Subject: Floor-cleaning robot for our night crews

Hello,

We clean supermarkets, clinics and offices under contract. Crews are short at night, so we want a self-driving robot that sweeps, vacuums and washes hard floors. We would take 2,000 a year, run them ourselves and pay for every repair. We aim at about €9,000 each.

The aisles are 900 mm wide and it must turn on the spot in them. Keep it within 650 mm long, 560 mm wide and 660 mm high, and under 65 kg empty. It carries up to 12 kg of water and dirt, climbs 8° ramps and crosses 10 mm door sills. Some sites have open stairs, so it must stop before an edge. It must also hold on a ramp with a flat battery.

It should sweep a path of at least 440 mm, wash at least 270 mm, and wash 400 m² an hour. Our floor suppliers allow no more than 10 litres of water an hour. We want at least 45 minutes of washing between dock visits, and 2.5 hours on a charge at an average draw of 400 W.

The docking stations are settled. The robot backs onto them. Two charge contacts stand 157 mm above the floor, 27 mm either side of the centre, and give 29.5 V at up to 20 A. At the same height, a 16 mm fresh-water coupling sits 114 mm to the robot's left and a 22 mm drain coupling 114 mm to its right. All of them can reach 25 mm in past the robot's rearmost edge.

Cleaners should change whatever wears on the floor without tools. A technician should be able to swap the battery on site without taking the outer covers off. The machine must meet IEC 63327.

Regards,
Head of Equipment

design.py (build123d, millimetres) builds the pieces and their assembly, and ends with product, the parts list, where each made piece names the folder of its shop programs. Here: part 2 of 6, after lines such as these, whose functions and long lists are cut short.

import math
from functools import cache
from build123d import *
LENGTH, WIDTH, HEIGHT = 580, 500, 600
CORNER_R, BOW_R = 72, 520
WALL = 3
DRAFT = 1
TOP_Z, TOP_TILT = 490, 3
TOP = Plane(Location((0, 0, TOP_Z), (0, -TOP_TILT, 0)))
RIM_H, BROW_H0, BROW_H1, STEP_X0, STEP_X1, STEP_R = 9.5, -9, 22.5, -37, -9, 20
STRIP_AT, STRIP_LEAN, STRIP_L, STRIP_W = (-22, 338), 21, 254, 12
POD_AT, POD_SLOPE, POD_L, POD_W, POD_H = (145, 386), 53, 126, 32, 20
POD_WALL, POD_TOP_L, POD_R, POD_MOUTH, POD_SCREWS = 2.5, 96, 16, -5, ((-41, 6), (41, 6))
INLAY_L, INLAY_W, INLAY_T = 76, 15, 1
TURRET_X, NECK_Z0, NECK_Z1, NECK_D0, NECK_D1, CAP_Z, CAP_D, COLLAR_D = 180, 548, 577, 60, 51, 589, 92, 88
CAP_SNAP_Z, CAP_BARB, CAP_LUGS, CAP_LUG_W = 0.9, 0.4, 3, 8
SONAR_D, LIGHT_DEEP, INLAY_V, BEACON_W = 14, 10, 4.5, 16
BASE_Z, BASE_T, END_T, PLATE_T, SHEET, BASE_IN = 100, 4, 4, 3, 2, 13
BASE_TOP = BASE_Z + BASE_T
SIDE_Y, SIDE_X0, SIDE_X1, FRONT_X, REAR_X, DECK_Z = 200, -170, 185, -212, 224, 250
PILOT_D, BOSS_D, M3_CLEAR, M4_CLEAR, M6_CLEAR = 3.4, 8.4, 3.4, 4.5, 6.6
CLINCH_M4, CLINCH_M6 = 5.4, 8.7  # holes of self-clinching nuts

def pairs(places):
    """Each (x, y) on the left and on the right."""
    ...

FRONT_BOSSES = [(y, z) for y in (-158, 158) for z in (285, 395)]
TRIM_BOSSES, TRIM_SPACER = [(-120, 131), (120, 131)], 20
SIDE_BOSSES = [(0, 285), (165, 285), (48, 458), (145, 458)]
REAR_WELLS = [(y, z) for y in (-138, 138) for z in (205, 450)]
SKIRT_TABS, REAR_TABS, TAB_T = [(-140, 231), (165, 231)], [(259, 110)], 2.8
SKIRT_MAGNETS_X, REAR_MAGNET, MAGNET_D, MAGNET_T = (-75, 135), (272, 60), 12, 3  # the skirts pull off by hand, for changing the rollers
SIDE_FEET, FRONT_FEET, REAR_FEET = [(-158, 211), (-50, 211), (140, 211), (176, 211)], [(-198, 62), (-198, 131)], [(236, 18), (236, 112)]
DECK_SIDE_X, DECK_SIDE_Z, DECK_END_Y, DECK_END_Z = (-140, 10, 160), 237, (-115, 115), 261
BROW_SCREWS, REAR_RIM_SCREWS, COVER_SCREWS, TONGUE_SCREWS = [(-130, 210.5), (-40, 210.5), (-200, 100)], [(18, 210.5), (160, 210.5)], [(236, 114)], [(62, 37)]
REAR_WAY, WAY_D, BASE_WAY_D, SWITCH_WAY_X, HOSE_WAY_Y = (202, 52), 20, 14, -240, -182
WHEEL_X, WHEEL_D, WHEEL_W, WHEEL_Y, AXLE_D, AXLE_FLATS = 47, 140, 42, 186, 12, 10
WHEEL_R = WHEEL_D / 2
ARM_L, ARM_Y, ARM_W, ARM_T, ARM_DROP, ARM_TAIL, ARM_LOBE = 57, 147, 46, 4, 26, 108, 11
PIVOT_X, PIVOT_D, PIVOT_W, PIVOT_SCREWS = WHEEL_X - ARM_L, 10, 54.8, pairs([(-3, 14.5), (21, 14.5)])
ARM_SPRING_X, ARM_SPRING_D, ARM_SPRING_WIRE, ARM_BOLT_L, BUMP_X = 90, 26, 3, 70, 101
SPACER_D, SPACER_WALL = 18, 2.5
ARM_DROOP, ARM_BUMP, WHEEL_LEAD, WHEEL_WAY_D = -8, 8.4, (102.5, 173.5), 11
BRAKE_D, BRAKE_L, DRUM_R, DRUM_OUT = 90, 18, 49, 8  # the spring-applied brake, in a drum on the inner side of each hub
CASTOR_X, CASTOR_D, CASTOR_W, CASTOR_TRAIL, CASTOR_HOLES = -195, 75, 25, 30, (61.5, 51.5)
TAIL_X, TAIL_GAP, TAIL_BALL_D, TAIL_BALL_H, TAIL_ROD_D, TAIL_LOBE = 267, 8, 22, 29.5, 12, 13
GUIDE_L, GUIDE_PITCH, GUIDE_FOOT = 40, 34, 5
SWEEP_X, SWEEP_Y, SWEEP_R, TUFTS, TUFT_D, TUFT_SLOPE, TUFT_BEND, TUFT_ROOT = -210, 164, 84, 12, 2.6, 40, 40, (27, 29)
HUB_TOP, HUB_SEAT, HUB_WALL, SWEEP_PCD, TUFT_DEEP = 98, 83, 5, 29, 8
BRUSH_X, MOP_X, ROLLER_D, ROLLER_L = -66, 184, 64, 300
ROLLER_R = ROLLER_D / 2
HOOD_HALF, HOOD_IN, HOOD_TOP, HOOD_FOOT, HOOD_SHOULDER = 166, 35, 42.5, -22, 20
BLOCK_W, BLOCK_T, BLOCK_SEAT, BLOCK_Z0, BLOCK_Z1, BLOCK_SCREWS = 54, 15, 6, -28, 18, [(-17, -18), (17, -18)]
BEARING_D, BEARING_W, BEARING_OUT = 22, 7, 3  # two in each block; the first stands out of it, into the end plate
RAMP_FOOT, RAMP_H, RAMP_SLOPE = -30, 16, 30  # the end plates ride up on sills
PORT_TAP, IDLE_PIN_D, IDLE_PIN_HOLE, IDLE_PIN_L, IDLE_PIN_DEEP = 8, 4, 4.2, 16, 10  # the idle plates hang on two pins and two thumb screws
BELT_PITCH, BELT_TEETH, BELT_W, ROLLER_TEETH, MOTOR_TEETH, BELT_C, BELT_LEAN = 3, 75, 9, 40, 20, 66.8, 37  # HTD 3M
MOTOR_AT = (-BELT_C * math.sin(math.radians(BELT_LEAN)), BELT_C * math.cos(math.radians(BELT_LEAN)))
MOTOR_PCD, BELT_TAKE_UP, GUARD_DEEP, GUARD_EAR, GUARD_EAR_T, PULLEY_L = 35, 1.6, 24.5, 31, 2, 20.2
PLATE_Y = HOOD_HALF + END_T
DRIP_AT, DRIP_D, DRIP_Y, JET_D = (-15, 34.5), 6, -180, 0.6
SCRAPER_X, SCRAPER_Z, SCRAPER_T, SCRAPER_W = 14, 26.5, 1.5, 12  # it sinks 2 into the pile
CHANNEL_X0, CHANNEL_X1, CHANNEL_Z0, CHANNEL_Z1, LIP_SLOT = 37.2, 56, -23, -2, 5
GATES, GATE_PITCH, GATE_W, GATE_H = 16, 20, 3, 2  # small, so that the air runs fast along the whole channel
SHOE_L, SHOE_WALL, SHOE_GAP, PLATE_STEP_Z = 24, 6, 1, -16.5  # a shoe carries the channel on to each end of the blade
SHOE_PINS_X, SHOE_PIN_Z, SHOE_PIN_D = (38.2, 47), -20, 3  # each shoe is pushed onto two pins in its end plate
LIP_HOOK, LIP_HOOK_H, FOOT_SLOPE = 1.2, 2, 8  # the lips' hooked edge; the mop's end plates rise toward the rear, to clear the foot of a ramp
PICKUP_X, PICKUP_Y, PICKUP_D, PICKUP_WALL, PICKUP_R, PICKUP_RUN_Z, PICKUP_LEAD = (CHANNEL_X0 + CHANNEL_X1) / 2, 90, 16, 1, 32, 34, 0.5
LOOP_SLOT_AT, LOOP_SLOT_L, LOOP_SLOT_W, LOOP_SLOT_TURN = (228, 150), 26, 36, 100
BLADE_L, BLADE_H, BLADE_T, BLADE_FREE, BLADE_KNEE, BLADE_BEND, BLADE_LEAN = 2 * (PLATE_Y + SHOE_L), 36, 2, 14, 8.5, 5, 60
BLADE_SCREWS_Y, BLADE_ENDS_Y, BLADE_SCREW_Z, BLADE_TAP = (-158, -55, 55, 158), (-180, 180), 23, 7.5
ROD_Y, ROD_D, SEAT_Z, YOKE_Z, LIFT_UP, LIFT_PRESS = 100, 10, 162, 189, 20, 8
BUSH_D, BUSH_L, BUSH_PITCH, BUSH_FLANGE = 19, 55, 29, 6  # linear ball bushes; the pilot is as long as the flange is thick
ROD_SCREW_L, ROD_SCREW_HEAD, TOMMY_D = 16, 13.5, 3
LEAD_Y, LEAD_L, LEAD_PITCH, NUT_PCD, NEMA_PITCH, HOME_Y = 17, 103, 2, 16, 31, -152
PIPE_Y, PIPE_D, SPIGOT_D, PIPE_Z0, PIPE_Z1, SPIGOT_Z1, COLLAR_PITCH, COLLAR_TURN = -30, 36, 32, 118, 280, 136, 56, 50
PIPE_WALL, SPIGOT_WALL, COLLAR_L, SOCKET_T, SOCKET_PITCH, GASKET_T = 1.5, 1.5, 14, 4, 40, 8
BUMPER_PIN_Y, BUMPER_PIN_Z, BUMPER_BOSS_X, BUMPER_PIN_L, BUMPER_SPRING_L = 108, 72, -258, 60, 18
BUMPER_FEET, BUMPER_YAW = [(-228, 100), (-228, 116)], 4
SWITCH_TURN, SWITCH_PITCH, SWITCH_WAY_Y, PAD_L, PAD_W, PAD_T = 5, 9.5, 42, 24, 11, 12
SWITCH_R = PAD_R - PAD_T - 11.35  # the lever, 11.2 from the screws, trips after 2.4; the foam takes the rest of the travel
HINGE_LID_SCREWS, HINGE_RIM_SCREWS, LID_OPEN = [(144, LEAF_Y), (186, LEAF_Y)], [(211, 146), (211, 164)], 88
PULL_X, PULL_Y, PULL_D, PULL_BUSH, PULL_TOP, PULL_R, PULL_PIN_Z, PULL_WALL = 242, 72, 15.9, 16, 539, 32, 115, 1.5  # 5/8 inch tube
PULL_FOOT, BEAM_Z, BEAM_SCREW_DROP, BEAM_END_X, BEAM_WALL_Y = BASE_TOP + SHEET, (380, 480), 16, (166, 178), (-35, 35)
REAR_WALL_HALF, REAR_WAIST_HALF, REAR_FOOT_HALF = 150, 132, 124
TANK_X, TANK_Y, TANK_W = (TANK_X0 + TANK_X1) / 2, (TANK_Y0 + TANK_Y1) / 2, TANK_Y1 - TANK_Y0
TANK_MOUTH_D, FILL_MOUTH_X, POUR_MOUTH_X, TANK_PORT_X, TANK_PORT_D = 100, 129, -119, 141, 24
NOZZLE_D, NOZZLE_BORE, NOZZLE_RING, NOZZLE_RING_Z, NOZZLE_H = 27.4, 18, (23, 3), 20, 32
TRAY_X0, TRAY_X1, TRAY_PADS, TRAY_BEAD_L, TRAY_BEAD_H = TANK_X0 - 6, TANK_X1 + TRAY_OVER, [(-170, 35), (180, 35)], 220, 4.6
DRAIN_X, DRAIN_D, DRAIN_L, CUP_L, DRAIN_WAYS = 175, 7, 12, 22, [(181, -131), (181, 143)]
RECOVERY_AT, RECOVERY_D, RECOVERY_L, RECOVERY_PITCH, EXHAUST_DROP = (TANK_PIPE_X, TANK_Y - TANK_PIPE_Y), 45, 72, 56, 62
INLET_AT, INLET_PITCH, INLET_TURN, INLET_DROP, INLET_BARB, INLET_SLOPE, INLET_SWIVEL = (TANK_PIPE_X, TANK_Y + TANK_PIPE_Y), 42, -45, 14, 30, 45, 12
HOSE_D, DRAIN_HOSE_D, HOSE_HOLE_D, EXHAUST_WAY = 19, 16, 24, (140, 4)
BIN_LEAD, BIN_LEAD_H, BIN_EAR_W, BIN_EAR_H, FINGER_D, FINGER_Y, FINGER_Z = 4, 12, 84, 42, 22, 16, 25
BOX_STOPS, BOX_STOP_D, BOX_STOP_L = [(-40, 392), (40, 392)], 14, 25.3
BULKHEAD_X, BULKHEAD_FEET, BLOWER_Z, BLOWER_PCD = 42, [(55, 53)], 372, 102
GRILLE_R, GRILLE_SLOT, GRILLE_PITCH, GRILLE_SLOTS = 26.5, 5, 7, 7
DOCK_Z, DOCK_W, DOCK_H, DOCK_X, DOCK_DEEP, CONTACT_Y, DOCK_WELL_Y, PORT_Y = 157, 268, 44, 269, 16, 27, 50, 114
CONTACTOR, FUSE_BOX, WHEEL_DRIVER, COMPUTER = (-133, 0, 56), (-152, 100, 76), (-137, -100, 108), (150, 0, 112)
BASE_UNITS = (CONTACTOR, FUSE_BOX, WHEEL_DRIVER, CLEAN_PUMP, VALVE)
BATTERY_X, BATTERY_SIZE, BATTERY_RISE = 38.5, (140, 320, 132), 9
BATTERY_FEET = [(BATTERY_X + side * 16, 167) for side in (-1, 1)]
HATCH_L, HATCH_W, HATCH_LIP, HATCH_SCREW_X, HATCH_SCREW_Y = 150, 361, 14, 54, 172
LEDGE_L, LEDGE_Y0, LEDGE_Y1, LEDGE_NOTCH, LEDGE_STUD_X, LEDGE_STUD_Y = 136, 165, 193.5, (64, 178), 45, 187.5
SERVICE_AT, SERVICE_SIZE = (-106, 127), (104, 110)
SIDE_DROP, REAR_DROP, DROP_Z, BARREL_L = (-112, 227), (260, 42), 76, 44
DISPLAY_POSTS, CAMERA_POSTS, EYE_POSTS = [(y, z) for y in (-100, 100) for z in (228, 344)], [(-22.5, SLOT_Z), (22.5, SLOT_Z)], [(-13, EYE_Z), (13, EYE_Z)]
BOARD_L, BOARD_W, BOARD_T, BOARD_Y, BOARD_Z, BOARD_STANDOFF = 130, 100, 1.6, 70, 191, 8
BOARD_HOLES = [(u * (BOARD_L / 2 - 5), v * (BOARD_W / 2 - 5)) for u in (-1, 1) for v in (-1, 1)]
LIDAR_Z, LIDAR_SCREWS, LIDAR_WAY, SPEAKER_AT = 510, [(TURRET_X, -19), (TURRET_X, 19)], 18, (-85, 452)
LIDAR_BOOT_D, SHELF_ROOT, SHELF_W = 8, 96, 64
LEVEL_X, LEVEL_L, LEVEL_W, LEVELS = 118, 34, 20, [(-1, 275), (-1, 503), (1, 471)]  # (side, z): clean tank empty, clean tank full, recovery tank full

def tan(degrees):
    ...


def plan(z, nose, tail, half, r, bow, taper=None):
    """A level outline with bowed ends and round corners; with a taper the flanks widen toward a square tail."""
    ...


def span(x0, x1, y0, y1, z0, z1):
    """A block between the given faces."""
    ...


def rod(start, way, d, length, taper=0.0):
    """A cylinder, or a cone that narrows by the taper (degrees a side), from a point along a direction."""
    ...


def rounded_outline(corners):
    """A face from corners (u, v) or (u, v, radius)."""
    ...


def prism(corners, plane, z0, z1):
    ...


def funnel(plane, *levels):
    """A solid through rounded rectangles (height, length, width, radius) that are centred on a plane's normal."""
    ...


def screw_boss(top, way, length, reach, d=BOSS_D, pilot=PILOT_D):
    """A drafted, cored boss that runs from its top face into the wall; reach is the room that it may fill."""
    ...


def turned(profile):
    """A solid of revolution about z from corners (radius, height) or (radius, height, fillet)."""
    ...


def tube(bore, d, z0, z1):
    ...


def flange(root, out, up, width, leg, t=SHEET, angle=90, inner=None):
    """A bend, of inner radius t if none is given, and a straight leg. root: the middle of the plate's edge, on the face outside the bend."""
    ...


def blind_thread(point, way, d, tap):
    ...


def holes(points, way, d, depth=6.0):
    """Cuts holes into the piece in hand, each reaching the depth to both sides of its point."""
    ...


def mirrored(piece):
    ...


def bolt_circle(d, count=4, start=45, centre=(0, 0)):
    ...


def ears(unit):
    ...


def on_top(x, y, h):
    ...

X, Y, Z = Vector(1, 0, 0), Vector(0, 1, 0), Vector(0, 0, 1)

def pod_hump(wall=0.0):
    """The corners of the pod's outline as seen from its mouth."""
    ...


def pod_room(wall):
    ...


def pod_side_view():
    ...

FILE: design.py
def make_pod():
    with BuildPart() as pod:
        add(prism(pod_hump(), Plane.XZ, -POD_W, POD_W))
        add(pod_side_view(), mode=Mode.INTERSECT)
        add(pod_room(POD_WALL), mode=Mode.SUBTRACT)
        for u, v in POD_SCREWS:
            add(screw_boss((u, v, 0), (0, 0, 1), POD_H, (pod_room(1), pod_room(POD_WALL + 0.5)), 6, 2.3))
        with BuildSketch(Plane.XY.offset(POD_H - INLAY_T + 0.2)):
            with Locations((0, INLAY_V)):
                RectangleRounded(INLAY_L + 0.4, INLAY_W + 0.4, 1.2)
        extrude(amount=INLAY_T, mode=Mode.SUBTRACT)
    return pod.part


def make_pod_inlay():
    with BuildPart() as inlay:
        with BuildSketch():
            RectangleRounded(INLAY_L, INLAY_W, 1)
        extrude(amount=INLAY_T)
    return inlay.part


def make_pod_window():
    with BuildPart() as window:
        add(prism(pod_hump(POD_WALL + 0.05), Plane.XY, 0, SHEET))
        add(span(-POD_L, POD_L, 0.3, POD_H, 0, SHEET), mode=Mode.INTERSECT)
    return window.part


def strip_bar(wall=0.0):
    return funnel(Plane.XY, (-LIGHT_DEEP - wall, STRIP_L - 2 * wall, STRIP_W - 2 * wall, 5.8 - wall), (-1 - wall, STRIP_L - 0.3 - 2 * wall, STRIP_W - 0.3 - 2 * wall, 5.6 - wall), (0.3 - wall, STRIP_L - 3 - 2 * wall, STRIP_W - 3 - 2 * wall, 4.3 - wall))


def make_light_lens():
    with BuildPart() as lens:
        add(strip_bar())
        add(funnel(Plane.XY, (-LIGHT_DEEP, STRIP_L + 4.4, STRIP_W + 4.4, 8), (-WALL - 0.05, STRIP_L + 4.2, STRIP_W + 4.2, 7.9)))
        add(strip_bar(1.6), mode=Mode.SUBTRACT)
    return lens.part


def make_turret_collar():
    bore = NECK_D0 / 2 + 2.5
    with BuildPart() as collar:
        add(turned([(bore + 0.2, -3), (bore + 2.4, -3), (bore + 2.4, 0), (COLLAR_D / 2, 0), (COLLAR_D / 2 - 0.1, 1.2), (COLLAR_D / 2 - 3, 3), (bore, 3)]))
    return collar.part


def make_turret_bowl():
    high, foot, rim = CAP_Z - NECK_Z1, NECK_D1 / 2 + 1, CAP_D / 2 - 2.1
    with BuildPart() as bowl:
        edge, ledge, top = rim - CAP_BARB - 0.05, high + CAP_SNAP_Z, high + 1.6
        add(turned([(0, 0), (foot, 0), (edge, ledge), (edge - 0.05, top), (rim - 3, top), (foot - 0.7, 2), (0, 2)]))
        lug = turned([(edge - 1, ledge), (rim, ledge), (rim - 0.15, top), (edge - 1, top)]) & span(0, CAP_D, -CAP_LUG_W / 2, CAP_LUG_W / 2, 0, top)
        with PolarLocations(0, CAP_LUGS):  # the cap's rim springs over them
            add(lug)
        with Locations((0, -14, 2), (0, 14, 2)):
            Hole(M3_CLEAR / 2)
        holes([(LIDAR_WAY, 0, 0)], Z, 3, 2)
        add(span(-CAP_D, -foot + 2, -BEACON_W / 2 - 0.1, BEACON_W / 2 + 0.1, -1, high + 5), mode=Mode.SUBTRACT)
    return bowl.part


def make_turret_cap():
    high, r = HEIGHT - CAP_Z, CAP_D / 2
    with BuildPart() as cap:
        with BuildSketch(Plane.XZ):
            with BuildLine():
                Polyline((r - 2.05, 1.6), (r - 2.05, CAP_SNAP_Z), (r - 2.1 - CAP_BARB, CAP_SNAP_Z), (r - 2.1 - CAP_BARB, CAP_SNAP_Z - 0.2), (r - 2.1, 0), (r, 0), (r - 0.1, 2))  # its bead snaps under the bowl's lugs
                Spline((r - 0.1, 2), (r - 14, high - 3), (0, high), tangents=((-1, 0.8), (-1, 0)))
                Line((0, high), (0, high - 2))
                Spline((0, high - 2), (r - 14.5, high - 5), (r - 2.05, 1.6), tangents=((1, 0), (1, -0.55)))
            make_face()
        revolve(axis=Axis.Z)
    return cap.part


# ---- Frame ----


def head_window(x):
    """Lets a head's motor and belt guard rise through the base."""
    return [(x - 72, 50, 6), (x - 17, 50, 6), (x - 17, 160, 3), (x + 16, 160, 6), (x + 16, 196.5, 3), (x - 72, 196.5, 3)]


def bumper_stations():
    """Places on the centre of the bumper's bow, whose -x points at a switch."""
    return [Location((BOW_R - LENGTH / 2, 0, BASE_Z), (0, 0, -side * SWITCH_TURN)) for side in (-1, 1)]


def guide_screws():
    """On both sides of the heads' bushes, and of the tail's."""
    return [ear for x, y in pairs([(BRUSH_X, ROD_Y), (MOP_X, ROD_Y)]) for ear in ears((x, y, BUSH_PITCH))] + ears((TAIL_X, 0, GUIDE_PITCH))


def pivot_screws():
    return [(PIVOT_X + x, side * ARM_Y + y) for side in (-1, 1) for x, y in PIVOT_SCREWS]


def castor_holes(x=0.0):
    return [(x + u * CASTOR_HOLES[0] / 2, v * CASTOR_HOLES[1] / 2) for u in (-1, 1) for v in (-1, 1)]


def base_threads():
    """The tapped holes of the base, by size."""
    units = [p for unit in BASE_UNITS for p in ears(unit)]
    return {
        2: [tuple((station * Pos(-SWITCH_R, d * SWITCH_PITCH / 2)).position)[:2] for station in bumper_stations() for d in (-1, 1)],
        3: [(x + d * NUT_PCD / 2, LEAD_Y) for x in (BRUSH_X, MOP_X) for d in (-1, 1)],
        4: pairs(SKIRT_TABS + REAR_TABS + SIDE_FEET + REAR_FEET + BUMPER_FEET + BATTERY_FEET) + units + guide_screws() + pivot_screws(),
        6: pairs([(PIVOT_X + ARM_SPRING_X, ARM_Y)]),
        12: pairs([SIDE_DROP, REAR_DROP]) + [(x, HOME_Y) for x in (BRUSH_X, MOP_X)],  # M12 x 1 sensor barrels
    }


@cache
def clinch_nuts():
    """The M4 clinch nuts of each 2 mm sheet: (point on its far face, the way that the nut stands off)."""
    under_rim = lambda places: [(on_top(x, y, RIM_H - WALL - SHEET), -TOP.z_dir) for x, y in places]
    under_deck = lambda places: [(Vector(x, y, DECK_Z - SHEET), -Z) for x, y in places]
    frame = lambda side: under_rim([(x, side * y) for x, y in BROW_SCREWS[:2] + REAR_RIM_SCREWS]) + [(Vector(x, side * (SIDE_Y - SHEET), z - BEAM_SCREW_DROP), Y * -side) for z in BEAM_Z for x in BEAM_END_X]
    deck_ends = [(y, DECK_END_Z) for y in DECK_END_Y]
    rear = REAR_WELLS + [(y, z - BEAM_SCREW_DROP) for z in BEAM_Z for y in BEAM_WALL_Y] + [(side * DOCK_WELL_Y, DOCK_Z) for side in (-1, 1)]
    return {
        "Left frame": frame(-1), "Right frame": frame(1),
        "Front wall": under_rim(pairs(BROW_SCREWS[2:])) + [(Vector(FRONT_X, y, z), -X) for y, z in deck_ends] + [(Vector(x, y, BASE_TOP + SHEET), Z) for x, y in pairs(FRONT_FEET)],
        "Rear wall": under_rim(pairs(HINGE_RIM_SCREWS)) + [(Vector(REAR_X, y, z), X) for y, z in deck_ends] + [(Vector(REAR_X - SHEET, y, z), -X) for y, z in rear],
        "Deck": under_deck(ears(COMPUTER)) + [(Vector(x, side * (SIDE_Y - 2 * SHEET), DECK_SIDE_Z), Y * -side) for side in (-1, 1) for x in DECK_SIDE_X],
        "Battery hatch": under_deck(pairs(BULKHEAD_FEET)),
        "Bulkhead": under_rim(pairs(TONGUE_SCREWS)),
    }


def clinch_holes(sheet):
    add([rod(point + way, -way, CLINCH_M4, SHEET + 2) for point, way in clinch_nuts()[sheet]], mode=Mode.SUBTRACT)


def bend_under_rim(x):
    """Where the bend of a flange that lies under the rim begins, on an upright sheet; x is the middle of the bend."""
    return TOP_Z + (RIM_H - WALL - 2 * SHEET) / math.cos(math.radians(TOP_TILT)) + x * tan(TOP_TILT)


def base_ways():
    """For the leads of the switches, the trays' drains and the drip hose."""
    return pairs([(SWITCH_WAY_X, SWITCH_WAY_Y)]) + DRAIN_WAYS + [(MOP_X + DRIP_AT[0], HOSE_WAY_Y)]


def make_base_plate():
    d = BASE_IN
    with BuildPart() as base:
        extrude(Face(plan(BASE_Z, d - LENGTH / 2, LENGTH / 2 - d, WIDTH / 2 - d, CORNER_R - d, BOW_R - d)), amount=BASE_T, dir=Z)
        add(rod((TAIL_X, 0, BASE_Z), Z, 2 * TAIL_LOBE, BASE_T))
        with BuildSketch(Plane.XY.offset(BASE_Z)):
            with Locations(*pairs([REAR_MAGNET])):  # flats for the rear skirt's magnets
                Rectangle(10, 2 * MAGNET_D, align=(Align.MIN, Align.CENTER))
            with Locations(*pairs([(WHEEL_X, WHEEL_Y + WHEEL_W / 2)])):
                RectangleRounded(WHEEL_D + 2, WHEEL_W + 6, 10)
            with Locations(*pairs([(WHEEL_X, WHEEL_Y)])):  # for the brakes' drums
                RectangleRounded(2 * DRUM_R - 4, 2 * DRUM_OUT + 6, 4)
            with Locations(*pairs([WHEEL_LEAD])):
                Circle(WHEEL_WAY_D / 2)
            add([rounded_outline(head_window(x)) for x in (BRUSH_X, MOP_X)])
            with Locations((BRUSH_X, PIPE_Y)):
                Circle(SPIGOT_D / 2 + 3)
            with Locations(*pairs([(BRUSH_X, ROD_Y), (MOP_X, ROD_Y)])):
                Circle(BUSH_D / 2 + 0.1)
            with Locations((BRUSH_X, LEAD_Y), (MOP_X, LEAD_Y)):
                Circle(5.3)
            with Locations((TAIL_X, 0)):
                Circle(TAIL_ROD_D / 2 + 0.3)
            with Locations(LOOP_SLOT_AT):  # the recovery hose swings in it; its edges are deburred
                SlotCenterToCenter(LOOP_SLOT_L, LOOP_SLOT_W, rotation=LOOP_SLOT_TURN)
            with Locations(EXHAUST_WAY):
                Circle(HOSE_HOLE_D / 2)
            with Locations(*pairs([(SWEEP_X, SWEEP_Y)])):
                Circle(10.1)
            with Locations(*base_ways()):
                Circle(BASE_WAY_D / 2)
        extrude(amount=BASE_T, mode=Mode.SUBTRACT)
        holes([(*p, BASE_Z) for centre in pairs([(SWEEP_X, SWEEP_Y)]) for p in bolt_circle(SWEEP_PCD, centre=centre)], Z, M3_CLEAR)
        holes([(x, y, BASE_Z) for x, y in castor_holes(CASTOR_X)], Z, CLINCH_M6)
        holes([(x, y, BASE_Z) for x, y in pairs(FRONT_FEET)], Z, M4_CLEAR)
        for size, places in base_threads().items():
            holes([(x, y, BASE_Z) for x, y in places], Z, size)
    return base.part


def make_left_frame():
    low, bend = BASE_TOP + 2 * SHEET, RIM_H - WALL - 2 * SHEET
    tab_x0, tab_x1, tab_top = LEVEL_X - LEVEL_L / 2, LEVEL_X + LEVEL_L / 2, LEVELS[1][1] + LEVEL_W / 2  # it rises through the rim, for a level sensor
    rear, front = ([on_top(x, 0, bend) for x in ends] for ends in ((SIDE_X1 - 8, tab_x1 + 5), (tab_x0 - 5, SIDE_X0)))
    relief = rear[1].Z - 8
    tab = [(rear[1].X, relief, 2), (tab_x1, relief, 2), (tab_x1, tab_top, 2), (tab_x0, tab_top, 2), (tab_x0, relief, 2), (front[0].X, relief, 2)]
    arch = [(WHEEL_X - 77, low), (WHEEL_X - 55, 160, 30), (WHEEL_X + 55, 160, 30), (WHEEL_X + 77, low)]
    windows = [[(-150, 128), (-48, 128), (-30, 218), (-150, 218)], [(-150, 272), (-22, 272), (8, 450), (-150, 450)], [(26, 288), (145, 288), (145, 440), (52, 440)], [(-5, 178), (160, 178), (160, 220), (-5, 220)]]
    with BuildPart() as frame:
        add(prism([(SIDE_X0, low), *arch, (SIDE_X1, low), (SIDE_X1, 480), *[(p.X, p.Z) for p in rear], *tab, *[(p.X, p.Z) for p in front]], Plane.XZ, SIDE_Y - SHEET, SIDE_Y))
        add([prism([(*c, 12) for c in window], Plane.XZ, SIDE_Y - 5, SIDE_Y + 5) for window in windows], mode=Mode.SUBTRACT)
        for x0, x1 in ((SIDE_X0, WHEEL_X - 77), (WHEEL_X + 77, SIDE_X1)):
            add(flange(((x0 + x1) / 2, SHEET - SIDE_Y, low), -Z, -Y, x1 - x0, 17))
        for a, b in (rear, front):
            add(flange((a + b) / 2 + Y * (SHEET - SIDE_Y), TOP.z_dir, -Y, (a - b).length, 16))
        holes([(x, -y, BASE_TOP) for x, y in SIDE_FEET], Z, M4_CLEAR)
        holes([(SIDE_DROP[0], -SIDE_DROP[1], BASE_TOP)], Z, 24)  # clears the drop sensor's nut
        holes([(x, -SIDE_Y, z) for x, z in SIDE_BOSSES + [(x, DECK_SIDE_Z) for x in DECK_SIDE_X]], Y, M4_CLEAR)
        clinch_holes("Left frame")
    return frame.part


def make_right_frame():
    return mirrored(make_left_frame())


def board_places():
    """Control board on the left, power board on the right; their parts face the rear."""
    return [Plane((FRONT_X + BOARD_STANDOFF, side * BOARD_Y, BOARD_Z), Y, X).location for side in (-1, 1)]


def make_front_wall():
    low, high = BASE_TOP + 2 * SHEET, bend_under_rim(FRONT_X + 2 * SHEET)
    half = [(142, low), (142, 215), (170, 245), (170, 420), (130, high)]
    with BuildPart() as wall:
        add(prism([*half, *[(-y, z) for y, z in half[::-1]]], Plane.YZ, FRONT_X, FRONT_X + SHEET))
        add(flange((FRONT_X, 0, low), -Z, X, 284, 18))
        add(flange((FRONT_X, 0, high), Z, X, 260, 17, angle=90 - TOP_TILT))
        with BuildSketch(Plane.YZ.offset(FRONT_X)):
            with Locations((0, 332)):
                RectangleRounded(150, 96, 14)
            with Locations((-75, 425), (75, 425)):
                RectangleRounded(50, 50, 12)
            with Locations((-45, 126), (45, 126)):
                SlotOverall(44, 16)
        extrude(amount=SHEET, mode=Mode.SUBTRACT)
        holes([(FRONT_X, y, z) for y, z in FRONT_BOSSES + TRIM_BOSSES + BOX_STOPS], X, M4_CLEAR)
        holes([(FRONT_X, y, z) for y, z in DISPLAY_POSTS + CAMERA_POSTS + EYE_POSTS], X, M3_CLEAR)
        holes([(place * Pos(u, v)).position for place in board_places() for u, v in BOARD_HOLES], X, 4.2, 10)
        clinch_holes("Front wall")
    return wall.part


def make_rear_wall():
    low, shelf, high, edge = BASE_TOP + 2 * SHEET, LIDAR_Z - 2 * SHEET, bend_under_rim(REAR_X - 2 * SHEET), REAR_WALL_HALF
    ledge_y0, ledge_y1, root = 60, 172, 20
    half = [(REAR_FOOT_HALF, low), (REAR_FOOT_HALF, DOCK_Z - 24, 10), (REAR_WAIST_HALF, DOCK_Z - 14, 10), (REAR_WAIST_HALF, DOCK_Z + 24, 10), (edge, DOCK_Z + 42, 10), (edge, 486, 3), (ledge_y1, 486, 3), (ledge_y1, high), (ledge_y0, high), (ledge_y0, 496, 3), (SHELF_ROOT / 2, 496, 3), (SHELF_ROOT / 2, shelf)]
    with BuildPart() as wall:
        add(prism([*half, *[(-c[0], *c[1:]) for c in half[::-1]]], Plane.YZ, REAR_X - SHEET, REAR_X))
        add(flange((REAR_X - SHEET, 0, low), -Z, X, 2 * REAR_FOOT_HALF, 23))
        add(flange((REAR_X, 0, shelf), Z, -X, SHELF_ROOT, root))  # shelf of the lidar
        add(span(TURRET_X - 32, REAR_X - root, -SHELF_W / 2, SHELF_W / 2, LIDAR_Z - SHEET, LIDAR_Z))
        for side in (-1, 1):  # ledges under the lid's hinges
            add(flange((REAR_X, side * (ledge_y0 + ledge_y1) / 2, high), Z, -X, ledge_y1 - ledge_y0, 19, angle=90 + TOP_TILT))
        with BuildSketch(Plane.YZ.offset(REAR_X)):
            for z, tall in ((208, 50), (316, 66), (402, 40)):
                with Locations((0, z)):
                    RectangleRounded(220, tall, 16)
            with Locations((0, DOCK_Z)):
                SlotOverall(76, 24)
            for y, d in ((-PORT_Y, WAY_D), (PORT_Y, HOSE_HOLE_D)):
                with Locations((y, DOCK_Z)):
                    Circle(d / 2)
            with Locations(SPEAKER_AT):
                Circle(19)
        extrude(amount=-SHEET, mode=Mode.SUBTRACT)
        holes([(x, y, BASE_TOP) for x, y in pairs(REAR_FEET)], Z, M4_CLEAR)
        holes([(x, y, LIDAR_Z) for x, y in LIDAR_SCREWS], Z, M3_CLEAR)
        holes([(TURRET_X, 0, LIDAR_Z), (TURRET_X + LIDAR_WAY, 0, LIDAR_Z)], Z, LIDAR_BOOT_D + 0.6)
        clinch_holes("Rear wall")
    return wall.part


def ledge_studs():
    return [(BATTERY_X + side * LEDGE_STUD_X, LEDGE_STUD_Y) for side in (-1, 1)]


def hatch_screws():
    return [(BATTERY_X + side * HATCH_SCREW_X, HATCH_SCREW_Y) for side in (-1, 1)]


def deck_studs():
    """They lie flush under the trays and the dust box, and carry the sockets, the pipe collar, the recovery blower and the hatch's ledges."""
    sockets = [stud for side in (-1, 1) for stud in bolt_circle(SOCKET_PITCH, 2, 0, (TANK_PORT_X, side * TANK_Y))] + bolt_circle(INLET_PITCH, 2, INLET_TURN, INLET_AT)
    return sockets + bolt_circle(COLLAR_PITCH, 2, 90 + COLLAR_TURN, (BRUSH_X, PIPE_Y)) + bolt_circle(RECOVERY_PITCH, 2, 0, RECOVERY_AT) + pairs(ledge_studs())

def make_battery_hatch():
    """It lies flush in the deck, 3 over the battery; its two lips carry the bulkhead's load to the ledges."""
    web, lip_half = HATCH_L / 2 - 2 * SHEET, LEDGE_Y0 - 4
    half = [(web, lip_half), (web - 3, lip_half, 1), (web - 3, LEDGE_Y0, 1), (HATCH_L / 2, LEDGE_Y0, 2), (HATCH_L / 2, HATCH_W / 2, 6)]
    end = [*half, *[(-c[0], *c[1:]) for c in half[::-1]]]
    with BuildPart() as hatch:
        add(prism([*end, *[(-c[0], -c[1], *c[2:]) for c in end]], Plane((BATTERY_X, 0, 0)), DECK_Z - SHEET, DECK_Z))
        for side in (-1, 1):
            add(flange((BATTERY_X + side * web, 0, DECK_Z), X * side, -Z, 2 * lip_half, HATCH_LIP - 2 * SHEET))
        holes([(x, y, DECK_Z) for x, y in pairs(hatch_screws())], Z, M4_CLEAR)
        holes([(BATTERY_X, side * TANK_Y, DECK_Z) for side in (-1, 1)], Z, FINGER_D)
        clinch_holes("Battery hatch")
    return hatch.part


def make_hatch_ledge():
    """The right one, on z = 0 and about the battery's middle; its notch lets the battery's foot pass."""
    notch_l, notch_y = LEDGE_NOTCH
    half = [(notch_l / 2, notch_y, 3), (notch_l / 2, LEDGE_Y0, 3), (LEDGE_L / 2, LEDGE_Y0, 3), (LEDGE_L / 2, LEDGE_Y1, 3)]
    with BuildPart() as ledge:
        add(prism([*half, *[(-x, y, r) for x, y, r in half[::-1]]], Plane.XY, 0, SOCKET_T))
        holes([(x - BATTERY_X, y, 0) for x, y in hatch_screws()], Z, 4)
        holes([(x - BATTERY_X, y, 0) for x, y in ledge_studs()], Z, M3_CLEAR)
    return ledge.part


def make_deck():
    x0, x1, y, z = FRONT_X + 3 * SHEET, REAR_X - 3 * SHEET, SIDE_Y - 3 * SHEET, DECK_Z - SHEET
    half = [(x0, 165), (SIDE_X0, y), (SIDE_X1, y), (x1, 150)]
    with BuildPart() as deck:
        add(prism([*half, *[(u, -v) for u, v in half[::-1]]], Plane.XY, z, DECK_Z))
        for side in (-1, 1):
            add(flange(((SIDE_X0 + SIDE_X1) / 2, side * y, DECK_Z), Y * side, -Z, SIDE_X1 - SIDE_X0, 17))
        add([flange((x0, 0, z), -X, Z, 260, 17), flange((x1, 0, z), X, Z, 260, 17)])
        holes([(BRUSH_X, PIPE_Y, z)], Z, PIPE_D + 0.6)
        holes([(u, v, z) for u, v in pairs([REAR_WAY])], Z, WAY_D)
        holes([(u, v, z) for u, v in [*pairs([(TANK_PORT_X, TANK_Y)]), INLET_AT, RECOVERY_AT]], Z, NOZZLE_D + 0.6)
        holes([(u, v, z) for u, v in pairs([(DRAIN_X, TANK_Y)])], Z, DRAIN_D + 3)
        with BuildSketch(Plane.XY.offset(z)):
            with Locations((BATTERY_X, 0)):
                RectangleRounded(HATCH_L + 1, HATCH_W + 1, 6.5)
            with Locations(SERVICE_AT):
                RectangleRounded(*SERVICE_SIZE, 16)
        extrude(amount=SHEET, mode=Mode.SUBTRACT)
        holes([(u, v, z) for u, v in deck_studs()], Z, 3)
        clinch_holes("Deck")
        holes([(x, v, DECK_END_Z) for x in (FRONT_X + SHEET, REAR_X - SHEET) for v in DECK_END_Y], X, M4_CLEAR)
    return deck.part


def blower_screws():
    return [(BULKHEAD_X, y, z) for y, z in bolt_circle(BLOWER_PCD, 3, 90, (0, BLOWER_Z))]


def make_bulkhead():
    low, high = DECK_Z + 2 * SHEET, bend_under_rim(BULKHEAD_X + 2 * SHEET)
    half = [(60, low), (60, BLOWER_Z + 55), (46, high - 30), (46, high)]
    with BuildPart() as bulkhead:
        add(prism([*half, *[(-y, z) for y, z in half[::-1]]], Plane.YZ, BULKHEAD_X, BULKHEAD_X + SHEET))
        add(flange((BULKHEAD_X, 0, low), -Z, X, 120, 18))
        add(flange((BULKHEAD_X, 0, high), Z, X, 92, 24, angle=90 - TOP_TILT))
        with BuildSketch(Plane.YZ.offset(BULKHEAD_X)):  # the grille keeps fingers from the impeller
            for k in range(GRILLE_SLOTS):
                y = (k - (GRILLE_SLOTS - 1) / 2) * GRILLE_PITCH
                with Locations((y, BLOWER_Z)):
                    SlotCenterToCenter(2 * math.sqrt((GRILLE_R - GRILLE_SLOT / 2) ** 2 - y ** 2), GRILLE_SLOT, rotation=90)
        extrude(amount=SHEET, mode=Mode.SUBTRACT)
        holes(blower_screws(), X, M4_CLEAR)
        holes([(x, y, DECK_Z) for x, y in pairs(BULKHEAD_FEET)], Z, M4_CLEAR)
        clinch_holes("Bulkhead")
    return bulkhead.part


def make_box_stop():
    """Two of them hold the dust box against the blower's gasket."""
    with BuildPart() as stop:
        add(tube(PILOT_D, BOX_STOP_D, 0, BOX_STOP_L))
    return stop.part


def channel(across, along, deep, t):
    """A U of sheet: its web lies on z = 0 and its legs rise at both ends of x."""
    web = across / 2 - 2 * t
    return [span(-web, web, -along / 2, along / 2, 0, t), *[flange((side * web, 0, 0), X * side, Z, along, deep - 2 * t, t) for side in (-1, 1)]]


def make_bumper_bracket():
    across, deep = BUMPER_PIN_L - BUMPER_SPRING_L, BASE_Z - BUMPER_PIN_Z
    with BuildPart() as bracket:
        add(channel(across, 30, deep + 10, SHEET))
        holes([(0, 0, deep)], X, 8.6, across)
        with BuildSketch(Plane.YZ):  # the rear hole is a slot, so a knock on a corner swings the bumper and doesn't jam it
            with Locations((0, deep)):
                SlotCenterToCenter(BUMPER_YAW, 8.6)
        extrude(amount=across, mode=Mode.SUBTRACT)
        holes([(BUMPER_FEET[0][0] - BUMPER_BOSS_X - BUMPER_SPRING_L - across / 2, y - BUMPER_PIN_Y, 0) for x, y in BUMPER_FEET], Z, M4_CLEAR)
    return bracket.part


def make_switch_pad():
    with BuildPart() as pad:
        Box(PAD_L, PAD_W, PAD_T, align=(Align.CENTER, Align.CENTER, Align.MIN))
    return pad.part


def make_rod_beam():
    """Two of them guide the pull rod and tie the rear wall to the side frames. The top lies on z = 0."""
    t, end, x0, x1 = PLATE_T, SIDE_Y - PLATE_T, TRAY_X1 + 2, REAR_X - 4
    front, behind = REAR_X + 2 * t, REAR_X + 0.6
    half = [(front, 54), (behind, 54), (behind, REAR_WALL_HALF + 2, 2), (x0, 172, 6), (x0, end), (x1, end), (x1, end - 4), (x1 + 6, end - 4), (242, REAR_WALL_HALF), (259, PULL_Y + 6, 20)]
    cheek = [(BEAM_END_X[0] - 7, -2 * t, 3), (x1, -2 * t), (x1, -26, 3), (BEAM_END_X[0] - 7, -26, 3)]
    with BuildPart() as beam:
        add(prism([*half, *[(c[0], -c[1], *c[2:]) for c in half[::-1]]], Plane.XY, -t, 0))
        add(flange((front, 0, 0), -X, -Z, 100, 20, t))
        for side in (-1, 1):
            add(flange(((x0 + x1) / 2, side * end, 0), Y * side, -Z, x1 - x0, 1, t))
            add(prism(cheek, Plane.XZ, side * SIDE_Y, side * (SIDE_Y + t)))
        holes([(PULL_X, side * PULL_Y, 0) for side in (-1, 1)], Z, PULL_BUSH + 2)
        holes([(REAR_X, y, -BEAM_SCREW_DROP) for y in BEAM_WALL_Y], X, M4_CLEAR)
        holes([(x, side * SIDE_Y, -BEAM_SCREW_DROP) for x in BEAM_END_X for side in (-1, 1)], Y, M4_CLEAR)
    return beam.part


def make_pull_rod():
    with BuildPart() as handle:
        with BuildLine(Plane.YZ) as path:
            FilletPolyline((-PULL_Y, PULL_FOOT), (-PULL_Y, PULL_TOP), (PULL_Y, PULL_TOP), (PULL_Y, PULL_FOOT), radius=PULL_R)
        with BuildSketch(Plane.XY.offset(PULL_FOOT)):
            with Locations((0, -PULL_Y)):
                Circle(PULL_D / 2)
                Circle(PULL_D / 2 - PULL_WALL, mode=Mode.SUBTRACT)
        sweep(path=path.line)
        holes([(0, 0, PULL_PIN_Z)], Y, 4, PULL_Y + PULL_D)
    return handle.part


# ---- Wheel arms; the origin lies on the pivot ----


def make_wheel_arm():
    t, low, x0 = ARM_T, -ARM_DROP, 36
    web = ARM_W / 2 - 2 * t
    cheek = [(x0, low + 2 * t), (ARM_TAIL, low + 2 * t), (ARM_TAIL, ARM_LOBE + 1, 3), (-ARM_LOBE, ARM_LOBE + 1, 10), (-ARM_LOBE, -ARM_LOBE - 1, 10), (x0 - 8, -ARM_LOBE - 1)]
    with BuildPart() as arm:
        add(span(x0, ARM_TAIL, -web, web, low, low + t))
        for side in (-1, 1):
            add(flange(((x0 + ARM_TAIL) / 2, side * web, low), Y * side, Z, ARM_TAIL - x0, 1, t))
            add(prism(cheek, Plane.XZ, side * (ARM_W / 2 - t), side * ARM_W / 2))
        holes([(0, 0, 0)], Y, PIVOT_D + 2, ARM_W)
        add(rod((ARM_L, -ARM_W, 0), Y, AXLE_D + 0.3, 2 * ARM_W) & span(0, ARM_TAIL, -ARM_W, ARM_W, -AXLE_FLATS / 2 - 0.15, AXLE_FLATS / 2 + 0.15), mode=Mode.SUBTRACT)
        with BuildSketch(Plane.XY.offset(low)):
            with Locations((ARM_SPRING_X + 1, 0)):
                SlotOverall(20, 8.6)
        extrude(amount=t, mode=Mode.SUBTRACT)
    return arm.part


def make_pivot_bracket():
    t, high, x0, x1 = PLATE_T, BASE_Z - WHEEL_R, -ARM_LOBE, 29
    web = PIVOT_W / 2 - 2 * t
    cheek = [(x0, high - 2 * t), (x0, -ARM_LOBE, 9), (ARM_LOBE + 2, -ARM_LOBE, 9), (x1, 8), (x1, high - 2 * t)]
    with BuildPart() as bracket:
        add(span(x0, x1, -web, web, high - t, high))
        for side in (-1, 1):
            add(flange(((x0 + x1) / 2, side * web, high), Y * side, -Z, x1 - x0, 1, t))
            add(prism(cheek, Plane.XZ, side * (PIVOT_W / 2 - t), side * PIVOT_W / 2))
        holes([(0, 0, 0)], Y, PIVOT_D, PIVOT_W)
        holes([(x, y, high) for x, y in PIVOT_SCREWS], Z, M4_CLEAR)
    return bracket.part


E_CLIPS = {10: (8, 16, 1), 12: (9, 18.5, 1.1)}  # DIN 6799, by the shaft: groove, outside, thickness


def clip_groove(r, z):
    """The groove of an E-clip, in a profile that runs up."""
    groove, _, t = E_CLIPS[round(2 * r)]
    return [(r, z), (groove / 2, z), (groove / 2, z + t + 0.05), (r, z + t + 0.05)]


def pivot_pin_profile():
    r, groove = PIVOT_D / 2 - 0.025, PIVOT_W + 0.6
    return [(0, -3), (6.5, -3), (7, -2.5), (7, 0), (r - 0.3, 0), (r - 0.3, 1), (r, 1), *clip_groove(r, groove), (r, groove + 3), (r - 0.8, groove + 3.8), (0, groove + 3.8)]


def make_pivot_pin():
    with BuildPart() as pin:
        add(turned(pivot_pin_profile()))
    return pin.part


def make_axle_spacer():
    with BuildPart() as spacer:
        add(tube(SPACER_D - 2 * SPACER_WALL, SPACER_D, 0, ARM_W - 2 * ARM_T))
    return spacer.part


# ---- Side brushes ----


def tuft_way():
    return Vector(math.cos(math.radians(TUFT_SLOPE)), 0, -math.sin(math.radians(TUFT_SLOPE)))


def hub_room():
    """Profile of the hollow under the hub, from its axis out to the dish's lower edge."""
    r, z = TUFT_ROOT
    lip = (r + HUB_WALL / 2 * tuft_way().Z, z - HUB_WALL / 2 * tuft_way().X)
    return [(0, HUB_SEAT - 3), (4.6, HUB_SEAT - 3), (5.2, lip[1] + (lip[0] - 5.2) * tan(TUFT_SLOPE)), lip]


def side_brush_blank():
    r, z = TUFT_ROOT
    brim = (r - HUB_WALL / 2 * tuft_way().Z, z + HUB_WALL / 2 * tuft_way().X)
    with BuildPart() as hub:
        add(turned([*hub_room(), brim, (8.6, brim[1] + (brim[0] - 8.6) * tan(TUFT_SLOPE), 6), (7.6, HUB_TOP), (0, HUB_TOP)]))
        add(rod((0, 0, HUB_SEAT), Z, 8.02, 20, -0.6) & prism([(-5, HUB_SEAT), (3.02, HUB_SEAT), (3.02 + 20 * tan(0.6), HUB_SEAT + 20), (-5, HUB_SEAT + 20)], Plane.XZ, -5, 5), mode=Mode.SUBTRACT)  # keyed by the shaft's flat
        holes([(0, 0, HUB_SEAT)], Z, M4_CLEAR)
    return hub.part


def make_side_brush_hub():
    with BuildPart() as hub:
        add(side_brush_blank())
        with PolarLocations(0, TUFTS):
            add(rod(Vector(TUFT_ROOT[0], 0, TUFT_ROOT[1]) + tuft_way(), -tuft_way(), TUFT_D, TUFT_DEEP + 1), mode=Mode.SUBTRACT)
    return hub.part


def make_tuft():
    root = Vector(TUFT_ROOT[0], 0, TUFT_ROOT[1]) - tuft_way() * (TUFT_DEEP - 1)
    floor = TUFT_D / 2 + 0.1
    with BuildPart() as tuft:
        with BuildLine(Plane.XZ) as path:
            FilletPolyline((root.X, root.Z), (root.X + (root.Z - floor) / tan(TUFT_SLOPE), floor), (SWEEP_R, floor), radius=TUFT_BEND)
        with BuildSketch(Plane(root, z_dir=tuft_way())):
            Circle(TUFT_D / 2 - 0.05)  # set in epoxy
        sweep(path=path.line)
    return tuft.part


# ---- Cleaning heads; the origin lies on the roller's axis ----


def hood_ports(wet):
    """Screw ports of a hood, (x, z): the two upper ones, then the two lower ones."""
    upper, lower = (HOOD_IN + 2, HOOD_SHOULDER + 1.5), (HOOD_IN + 3.5, -9)
    return [(-upper[0], upper[1]), (28, 31) if wet else upper, (-lower[0], lower[1]), (41, -6.5) if wet else lower]


@cache
def hood_section(wet):
    a, s, low, out = HOOD_IN, HOOD_SHOULDER, HOOD_FOOT, HOOD_IN + WALL
    lip_slot = [(-a, low), (-a - 1.8, low), (-a - 1.8, low + 6), (-a - 3.8 - LIP_HOOK, low + 6), (-a - 3.8 - LIP_HOOK, low + 6 - LIP_HOOK_H), (-a - 3.8, low + 6 - LIP_HOOK_H), (-a - 3.8, low), (-a - 5.6, low), (-a - 5.6 - LIP_HOOK, low + 2), (-a - 5.6 - LIP_HOOK, -9), (-out, -6)]
    front = [(-s, a), (-a, s), *lip_slot, (-out, s + 1.2), (-s - 1, a + 3.2), (-s - 1, HOOD_TOP)]
    x0, x1, z0, z1 = CHANNEL_X0, CHANNEL_X1, CHANNEL_Z0, CHANNEL_Z1
    roof = [(a + 2.5, z1), (x1, z1), (x1, z0), (x0, z0), (x0, z0 + LIP_SLOT), (x0 - SHEET - LIP_HOOK, z0 + LIP_SLOT), (x0 - SHEET - LIP_HOOK, z0 + LIP_SLOT - LIP_HOOK_H), (x0 - SHEET, z0 + LIP_SLOT - LIP_HOOK_H), (x0 - SHEET, z0), (a - 1.6 - LIP_HOOK, z0), (a - 1.6 - LIP_HOOK, z0 + 6), (a, z0 + 9)]  # of the suction channel
    wet_rear = [(s + 1, HOOD_TOP), (s + 1, a + 3.2), (a + 2.5, s + 1.7), *roof, (a, s), (s, a)]
    with BuildSketch() as section:
        add(rounded_outline(front + (wet_rear if wet else [(-x, z) for x, z in front[::-1]])))
        with Locations(*hood_ports(wet)):
            Circle(3.9)
            Circle(PILOT_D / 2, mode=Mode.SUBTRACT)
        if wet:
            with Locations((SCRAPER_X, SCRAPER_Z)):
                Rectangle(SCRAPER_T + 0.1, SCRAPER_W, align=(Align.CENTER, Align.MIN), mode=Mode.SUBTRACT)
            with Locations(Location(DRIP_AT, math.degrees(math.atan2(*DRIP_AT[::-1])))):  # a slit sleeve holds the drip tube
                Circle(DRIP_D / 2 + 2)
                Circle(DRIP_D / 2 + 0.1, mode=Mode.SUBTRACT)
                Rectangle(DRIP_D, DRIP_D - 2, align=(Align.MAX, Align.CENTER), mode=Mode.SUBTRACT)
            Circle(ROLLER_R + 1.2, mode=Mode.SUBTRACT)
    return section.face()


def hood_bar(wet):
    return Solid.extrude(Plane.XZ.offset(-HOOD_HALF) * hood_section(wet), Y * (-2 * HOOD_HALF))


def rod_seats():
    """Countersunk from inside, for the screws that draw the guide rods down on the roof."""
    r, sunk = M6_CLEAR / 2, (ROD_SCREW_HEAD - M6_CLEAR) / 2
    return [Pos(0, side * ROD_Y) * turned([(0, HOOD_IN), (r + sunk, HOOD_IN), (r, HOOD_IN + sunk), (r, HOOD_TOP), (0, HOOD_TOP)]) for side in (-1, 1)]


def idle_seats(wet):
    """At the idle end the upper ports are tapped for the thumb screws, and the lower ones drilled for the pins."""
    ends = [(x, -HOOD_HALF, z) for x, z in hood_ports(wet)]
    return [rod(end, Y, 4, PORT_TAP) for end in ends[:2]] + [rod(end, Y, IDLE_PIN_D, IDLE_PIN_DEEP) for end in ends[2:]]


def make_brush_hood():
    with BuildPart() as hood:
        add(hood_bar(False))
        add(rod_seats() + idle_seats(False), mode=Mode.SUBTRACT)
        holes([(0, PIPE_Y, HOOD_TOP)], Z, SPIGOT_D + 0.2, 9)
    return hood.part


def make_mop_hood():
    with BuildPart() as hood:
        add(hood_bar(True))
        add(rod_seats() + idle_seats(True), mode=Mode.SUBTRACT)
        add(rod((PICKUP_X, 0, CHANNEL_Z0), Z, PICKUP_D + 0.1, CHANNEL_Z1 - CHANNEL_Z0), mode=Mode.SUBTRACT)
        add([blind_thread((CHANNEL_X1, y, BLADE_SCREW_Z - ROLLER_R), -X, 4, BLADE_TAP) for y in BLADE_SCREWS_Y], mode=Mode.SUBTRACT)
    return hood.part


def belt_plane(y=0.0):
    """From the roller's axis toward the motor's; the normal points out of the drive end."""
    return Plane((0, y, 0), (MOTOR_AT[0], 0, MOTOR_AT[1]), Y)


def guard_screws(y=0.0):
    return [belt_plane(y).from_local_coords((BELT_C / 2, side * GUARD_EAR, 0)) for side in (-1, 1)]


def motor_screws(y=0.0):
    return [belt_plane(y).from_local_coords((u, v, 0)) for u, v in bolt_circle(MOTOR_PCD, centre=(BELT_C, 0))]


def end_plate(wet, driven):
    (mx, mz), (dx, dz), notch = MOTOR_AT, DRIP_AT, 6
    if wet:  # the gap under it throttles the suction channel's end; it steps back from the blade's nut
        edge, foot = CHANNEL_X1 - 0.5, BLOCK_W / 2
        rear = [(foot, BLOCK_Z0), (edge, BLOCK_Z0 + (edge - foot) * tan(FOOT_SLOPE), 1.5), (edge, PLATE_STEP_Z, 1.5), (CHANNEL_X1 - 7, PLATE_STEP_Z, 1.5), (CHANNEL_X1 - 7, CHANNEL_Z1, 10), (HOOD_IN + 7, 28, 3)]
    else:
        rear = [(HOOD_IN + 8.5, BLOCK_Z0, 3), (HOOD_IN + 8.5, -4, 10), (HOOD_IN + 7, 26, 3)]
    if driven:
        front = [(13, HOOD_TOP), (11, 54, 5), (mx + 10, mz + 25, 18), (mx - 25, mz + 25, 22), (mx - 25, mz - 14, 18)]
    else:  # the mop's plate slips past the drip elbow
        top = [(dx + notch, HOOD_TOP, 2), (dx + notch, dz - notch, notch - 0.5), (dx - notch, dz - notch, notch - 0.5), (dx - notch, HOOD_TOP - 3, 1.5)] if wet else [(-22, HOOD_TOP, 3)]
        front = [*top, (-44, 26, 3), (-44, 0, 6)]
    ramp = [(RAMP_FOOT - RAMP_H / tan(RAMP_SLOPE), BLOCK_Z0 + RAMP_H, 2), (RAMP_FOOT, BLOCK_Z0, 10)]
    y0 = HOOD_HALF if driven else -PLATE_Y
    ports = [(x, y0, z) for x, z in hood_ports(wet)]
    with BuildPart() as plate:
        add(prism([*rear, (22, HOOD_TOP, 3), *front, *ramp], Plane.XZ, -y0 - END_T, -y0))
        holes(ports[:2], Y, M4_CLEAR)
        holes(ports[2:], Y, M4_CLEAR if driven else IDLE_PIN_HOLE)
        holes([(x, y0, z) for x, z in BLOCK_SCREWS], Y, 4)
        holes([(0, y0, 0)], Y, BEARING_D)  # H7: the first bearing centres the block on the plate
        if wet:
            holes([(x, y0, SHOE_PIN_Z) for x in SHOE_PINS_X], Y, SHOE_PIN_D)
        if driven:
            with BuildSketch(belt_plane(y0)):  # the motor slides in slots to tension the belt
                with Locations((BELT_C, 0)):
                    SlotCenterToCenter(BELT_TAKE_UP, 22.2)
                with Locations(*bolt_circle(MOTOR_PCD, centre=(BELT_C, 0))):
                    SlotCenterToCenter(BELT_TAKE_UP, M4_CLEAR)
            extrude(amount=END_T, mode=Mode.SUBTRACT)
            holes(guard_screws(y0), Y, 4)
    return plate.part


def make_brush_drive_plate():
    return end_plate(False, True)


def make_brush_idle_plate():
    return end_plate(False, False)


def make_mop_drive_plate():
    return end_plate(True, True)


def make_mop_idle_plate():
    return end_plate(True, False)


def block_cup(wall=0.0):
    """The end block rises along z from the face that lies on the plate."""
    high, taper = BLOCK_Z1 - BLOCK_Z0, 2 * BLOCK_T * tan(DRAFT)
    return funnel(Plane((0, (BLOCK_Z0 + BLOCK_Z1) / 2, 0)), (-wall, BLOCK_W - 2 * wall, high - 2 * wall, 3.5 - wall), (BLOCK_T - wall, BLOCK_W - 2 * wall - taper, high - 2 * wall - taper, 3.3 - wall))


def make_end_block():
    with BuildPart() as block:
        add(block_cup() - block_cup(2.4))
        add(rod((0, 0, 0), Z, 26, BLOCK_T - 1, -DRAFT))
        for x, y in BLOCK_SCREWS:
            add(rod((x, y, 0), Z, 11.2, BLOCK_T - 1, -DRAFT))
            add([rod((x, y, BLOCK_SEAT), Z, 8.2, BLOCK_T, -1), rod((x, y, 0), Z, M4_CLEAR, 8)], mode=Mode.SUBTRACT)
        r, seat = BEARING_D / 2, 2 * BEARING_W - BEARING_OUT
        add(turned([(0, 0), (r + 0.4, 0), (r + 0.17, 0.5), (r + 0.03, seat), (9.5, seat), (9.4, BLOCK_T - 2.4), (6.5, BLOCK_T - 2.4), (6.5, BLOCK_T), (0, BLOCK_T)]), mode=Mode.SUBTRACT)  # two sealed 608 bearings are bonded in
    return block.part


def stub_profile(nose, journal):
    """z = 0 is the shoulder against the bearing; the nose goes into the roller."""
    r = 3.985  # bonded in its 608 bearings with retaining compound
    return [(0, -nose), (4.95, -nose), (5.95, 1 - nose), (5.95, 0), (3.7, 0), (3.7, 1), (r, 1), (r, journal - 0.5), (r - 0.5, journal), (0, journal)]


DRIVE_STUB, IDLE_STUB, DOG_PIN_Z, DOG_PIN_L, STUB_FLAT, STUB_FLAT_Z = (19, 36), (39, 15), -10, 26, 3.5, 15


def make_drive_stub():
    with BuildPart() as stub:
        add(turned(stub_profile(*DRIVE_STUB)))
        holes([(0, 0, DOG_PIN_Z)], X, 3, 8)
        add(span(STUB_FLAT, 5, -5, 5, STUB_FLAT_Z, DRIVE_STUB[1]), mode=Mode.SUBTRACT)  # flat for the pulley's set screw
    return stub.part


def make_idle_stub():
    with BuildPart() as stub:
        add(turned(stub_profile(*IDLE_STUB)))
    return stub.part


def two_circles(r1, r2, z):
    """The outline round a circle at the origin and one at the motor's place."""
    a = math.asin((r1 - r2) / BELT_C)
    p, q = Vector(r1 * math.sin(a), r1 * math.cos(a), z), Vector(BELT_C + r2 * math.sin(a), r2 * math.cos(a), z)
    under = lambda v: Vector(v.X, -v.Y, z)
    return Wire([Edge.make_line(p, q), Edge.make_three_point_arc(q, (BELT_C + r2, 0, z), under(q)), Edge.make_line(under(q), under(p)), Edge.make_three_point_arc(under(p), (-r1, 0, z), p)])


def guard_cup(wall=0.0):
    return Solid.make_loft([two_circles(25 - wall, 24 - wall, -wall), two_circles(24.5 - wall, 23.5 - wall, GUARD_DEEP - wall)], ruled=True)


def make_belt_guard():
    with BuildPart() as guard:
        add(guard_cup())
        with BuildSketch():
            with Locations((BELT_C / 2, 0)):
                SlotCenterToCenter(2 * GUARD_EAR, 12, rotation=90)
        extrude(amount=GUARD_EAR_T)
        add(guard_cup(1.8), mode=Mode.SUBTRACT)
        holes([belt_plane().to_local_coords(Vector(x, 0, z)) for x, z in BLOCK_SCREWS], Z, 7, 1.5)  # notches clear the block's screws, and drain the guard
        holes([(BELT_C / 2, side * GUARD_EAR, 0) for side in (-1, 1)], Z, M4_CLEAR)
    return guard.part


def lip_hook(top, z0, z1):
    """The edge by which a lip slides in its hood's slot."""
    return span(0.5 - HOOD_HALF, HOOD_HALF - 0.5, top - LIP_HOOK_H, top, z0, z1)


def make_front_lip():
    with BuildPart() as lip:
        with BuildSketch():
            Rectangle(2 * HOOD_HALF - 1, 15, align=(Align.CENTER, Align.MIN))
            with GridLocations(40, 0, 8, 1):  # gates for coarse litter
                RectangleRounded(22, 13, 3, mode=Mode.SUBTRACT)
        extrude(amount=SHEET)
        add(lip_hook(15, -LIP_HOOK, SHEET))
    return lip.part


def make_rear_lip():
    with BuildPart() as lip:
        Box(2 * HOOD_HALF - 1, 15, SHEET, align=(Align.CENTER, Align.MIN, Align.MIN))
        add(lip_hook(15, 0, SHEET + LIP_HOOK))
    return lip.part


def make_squeegee_lip():
    """The front wall of the suction channel."""
    with BuildPart() as lip:
        with BuildSketch():
            Rectangle(2 * HOOD_HALF - 1, ROLLER_R + CHANNEL_Z0 + LIP_SLOT, align=(Align.CENTER, Align.MIN))
            with GridLocations(GATE_PITCH, 0, GATES, 1):  # gates for the water
                RectangleRounded(GATE_W, 2 * GATE_H, 1, mode=Mode.SUBTRACT)
        extrude(amount=SHEET)
        add(lip_hook(ROLLER_R + CHANNEL_Z0 + LIP_SLOT, -LIP_HOOK, SHEET))
    return lip.part


def make_end_shoe():
    """Front wall and roof of the suction channel beyond an end plate; the air that it draws in sweeps the blade's end. z = 0 is the floor."""
    x0, roof = CHANNEL_X0 - SHEET, ROLLER_R + CHANNEL_Z0
    with BuildPart() as shoe:
        with BuildSketch(Plane.XZ):
            add(rounded_outline([(x0, SHOE_GAP), (x0 + SHOE_WALL, SHOE_GAP), (x0 + SHOE_WALL, roof), (CHANNEL_X1, roof), (CHANNEL_X1, roof + SHOE_WALL), (x0, roof + SHOE_WALL, 3)]))
        extrude(amount=SHOE_L / 2, both=True, taper=0.6)
        holes([(x, 0, ROLLER_R + SHOE_PIN_Z) for x in SHOE_PINS_X], Y, SHOE_PIN_D, SHOE_L)
    return shoe.part


def make_scraper():
    with BuildPart() as scraper:
        with BuildSketch():
            Rectangle(2 * HOOD_HALF - 1, SCRAPER_W, align=(Align.CENTER, Align.MIN))
        extrude(amount=SCRAPER_T)
    return scraper.part


def blade_strip(low, high, t):
    """x runs across the robot and y up from the floor."""
    with BuildPart() as strip:
        with BuildSketch():
            with Locations((0, (low + high) / 2)):
                Rectangle(BLADE_L, high - low)
            with Locations(*[(y, BLADE_SCREW_Z) for y in BLADE_SCREWS_Y + BLADE_ENDS_Y]):
                Circle(M4_CLEAR / 2, mode=Mode.SUBTRACT)
        extrude(amount=t)
    return strip.part
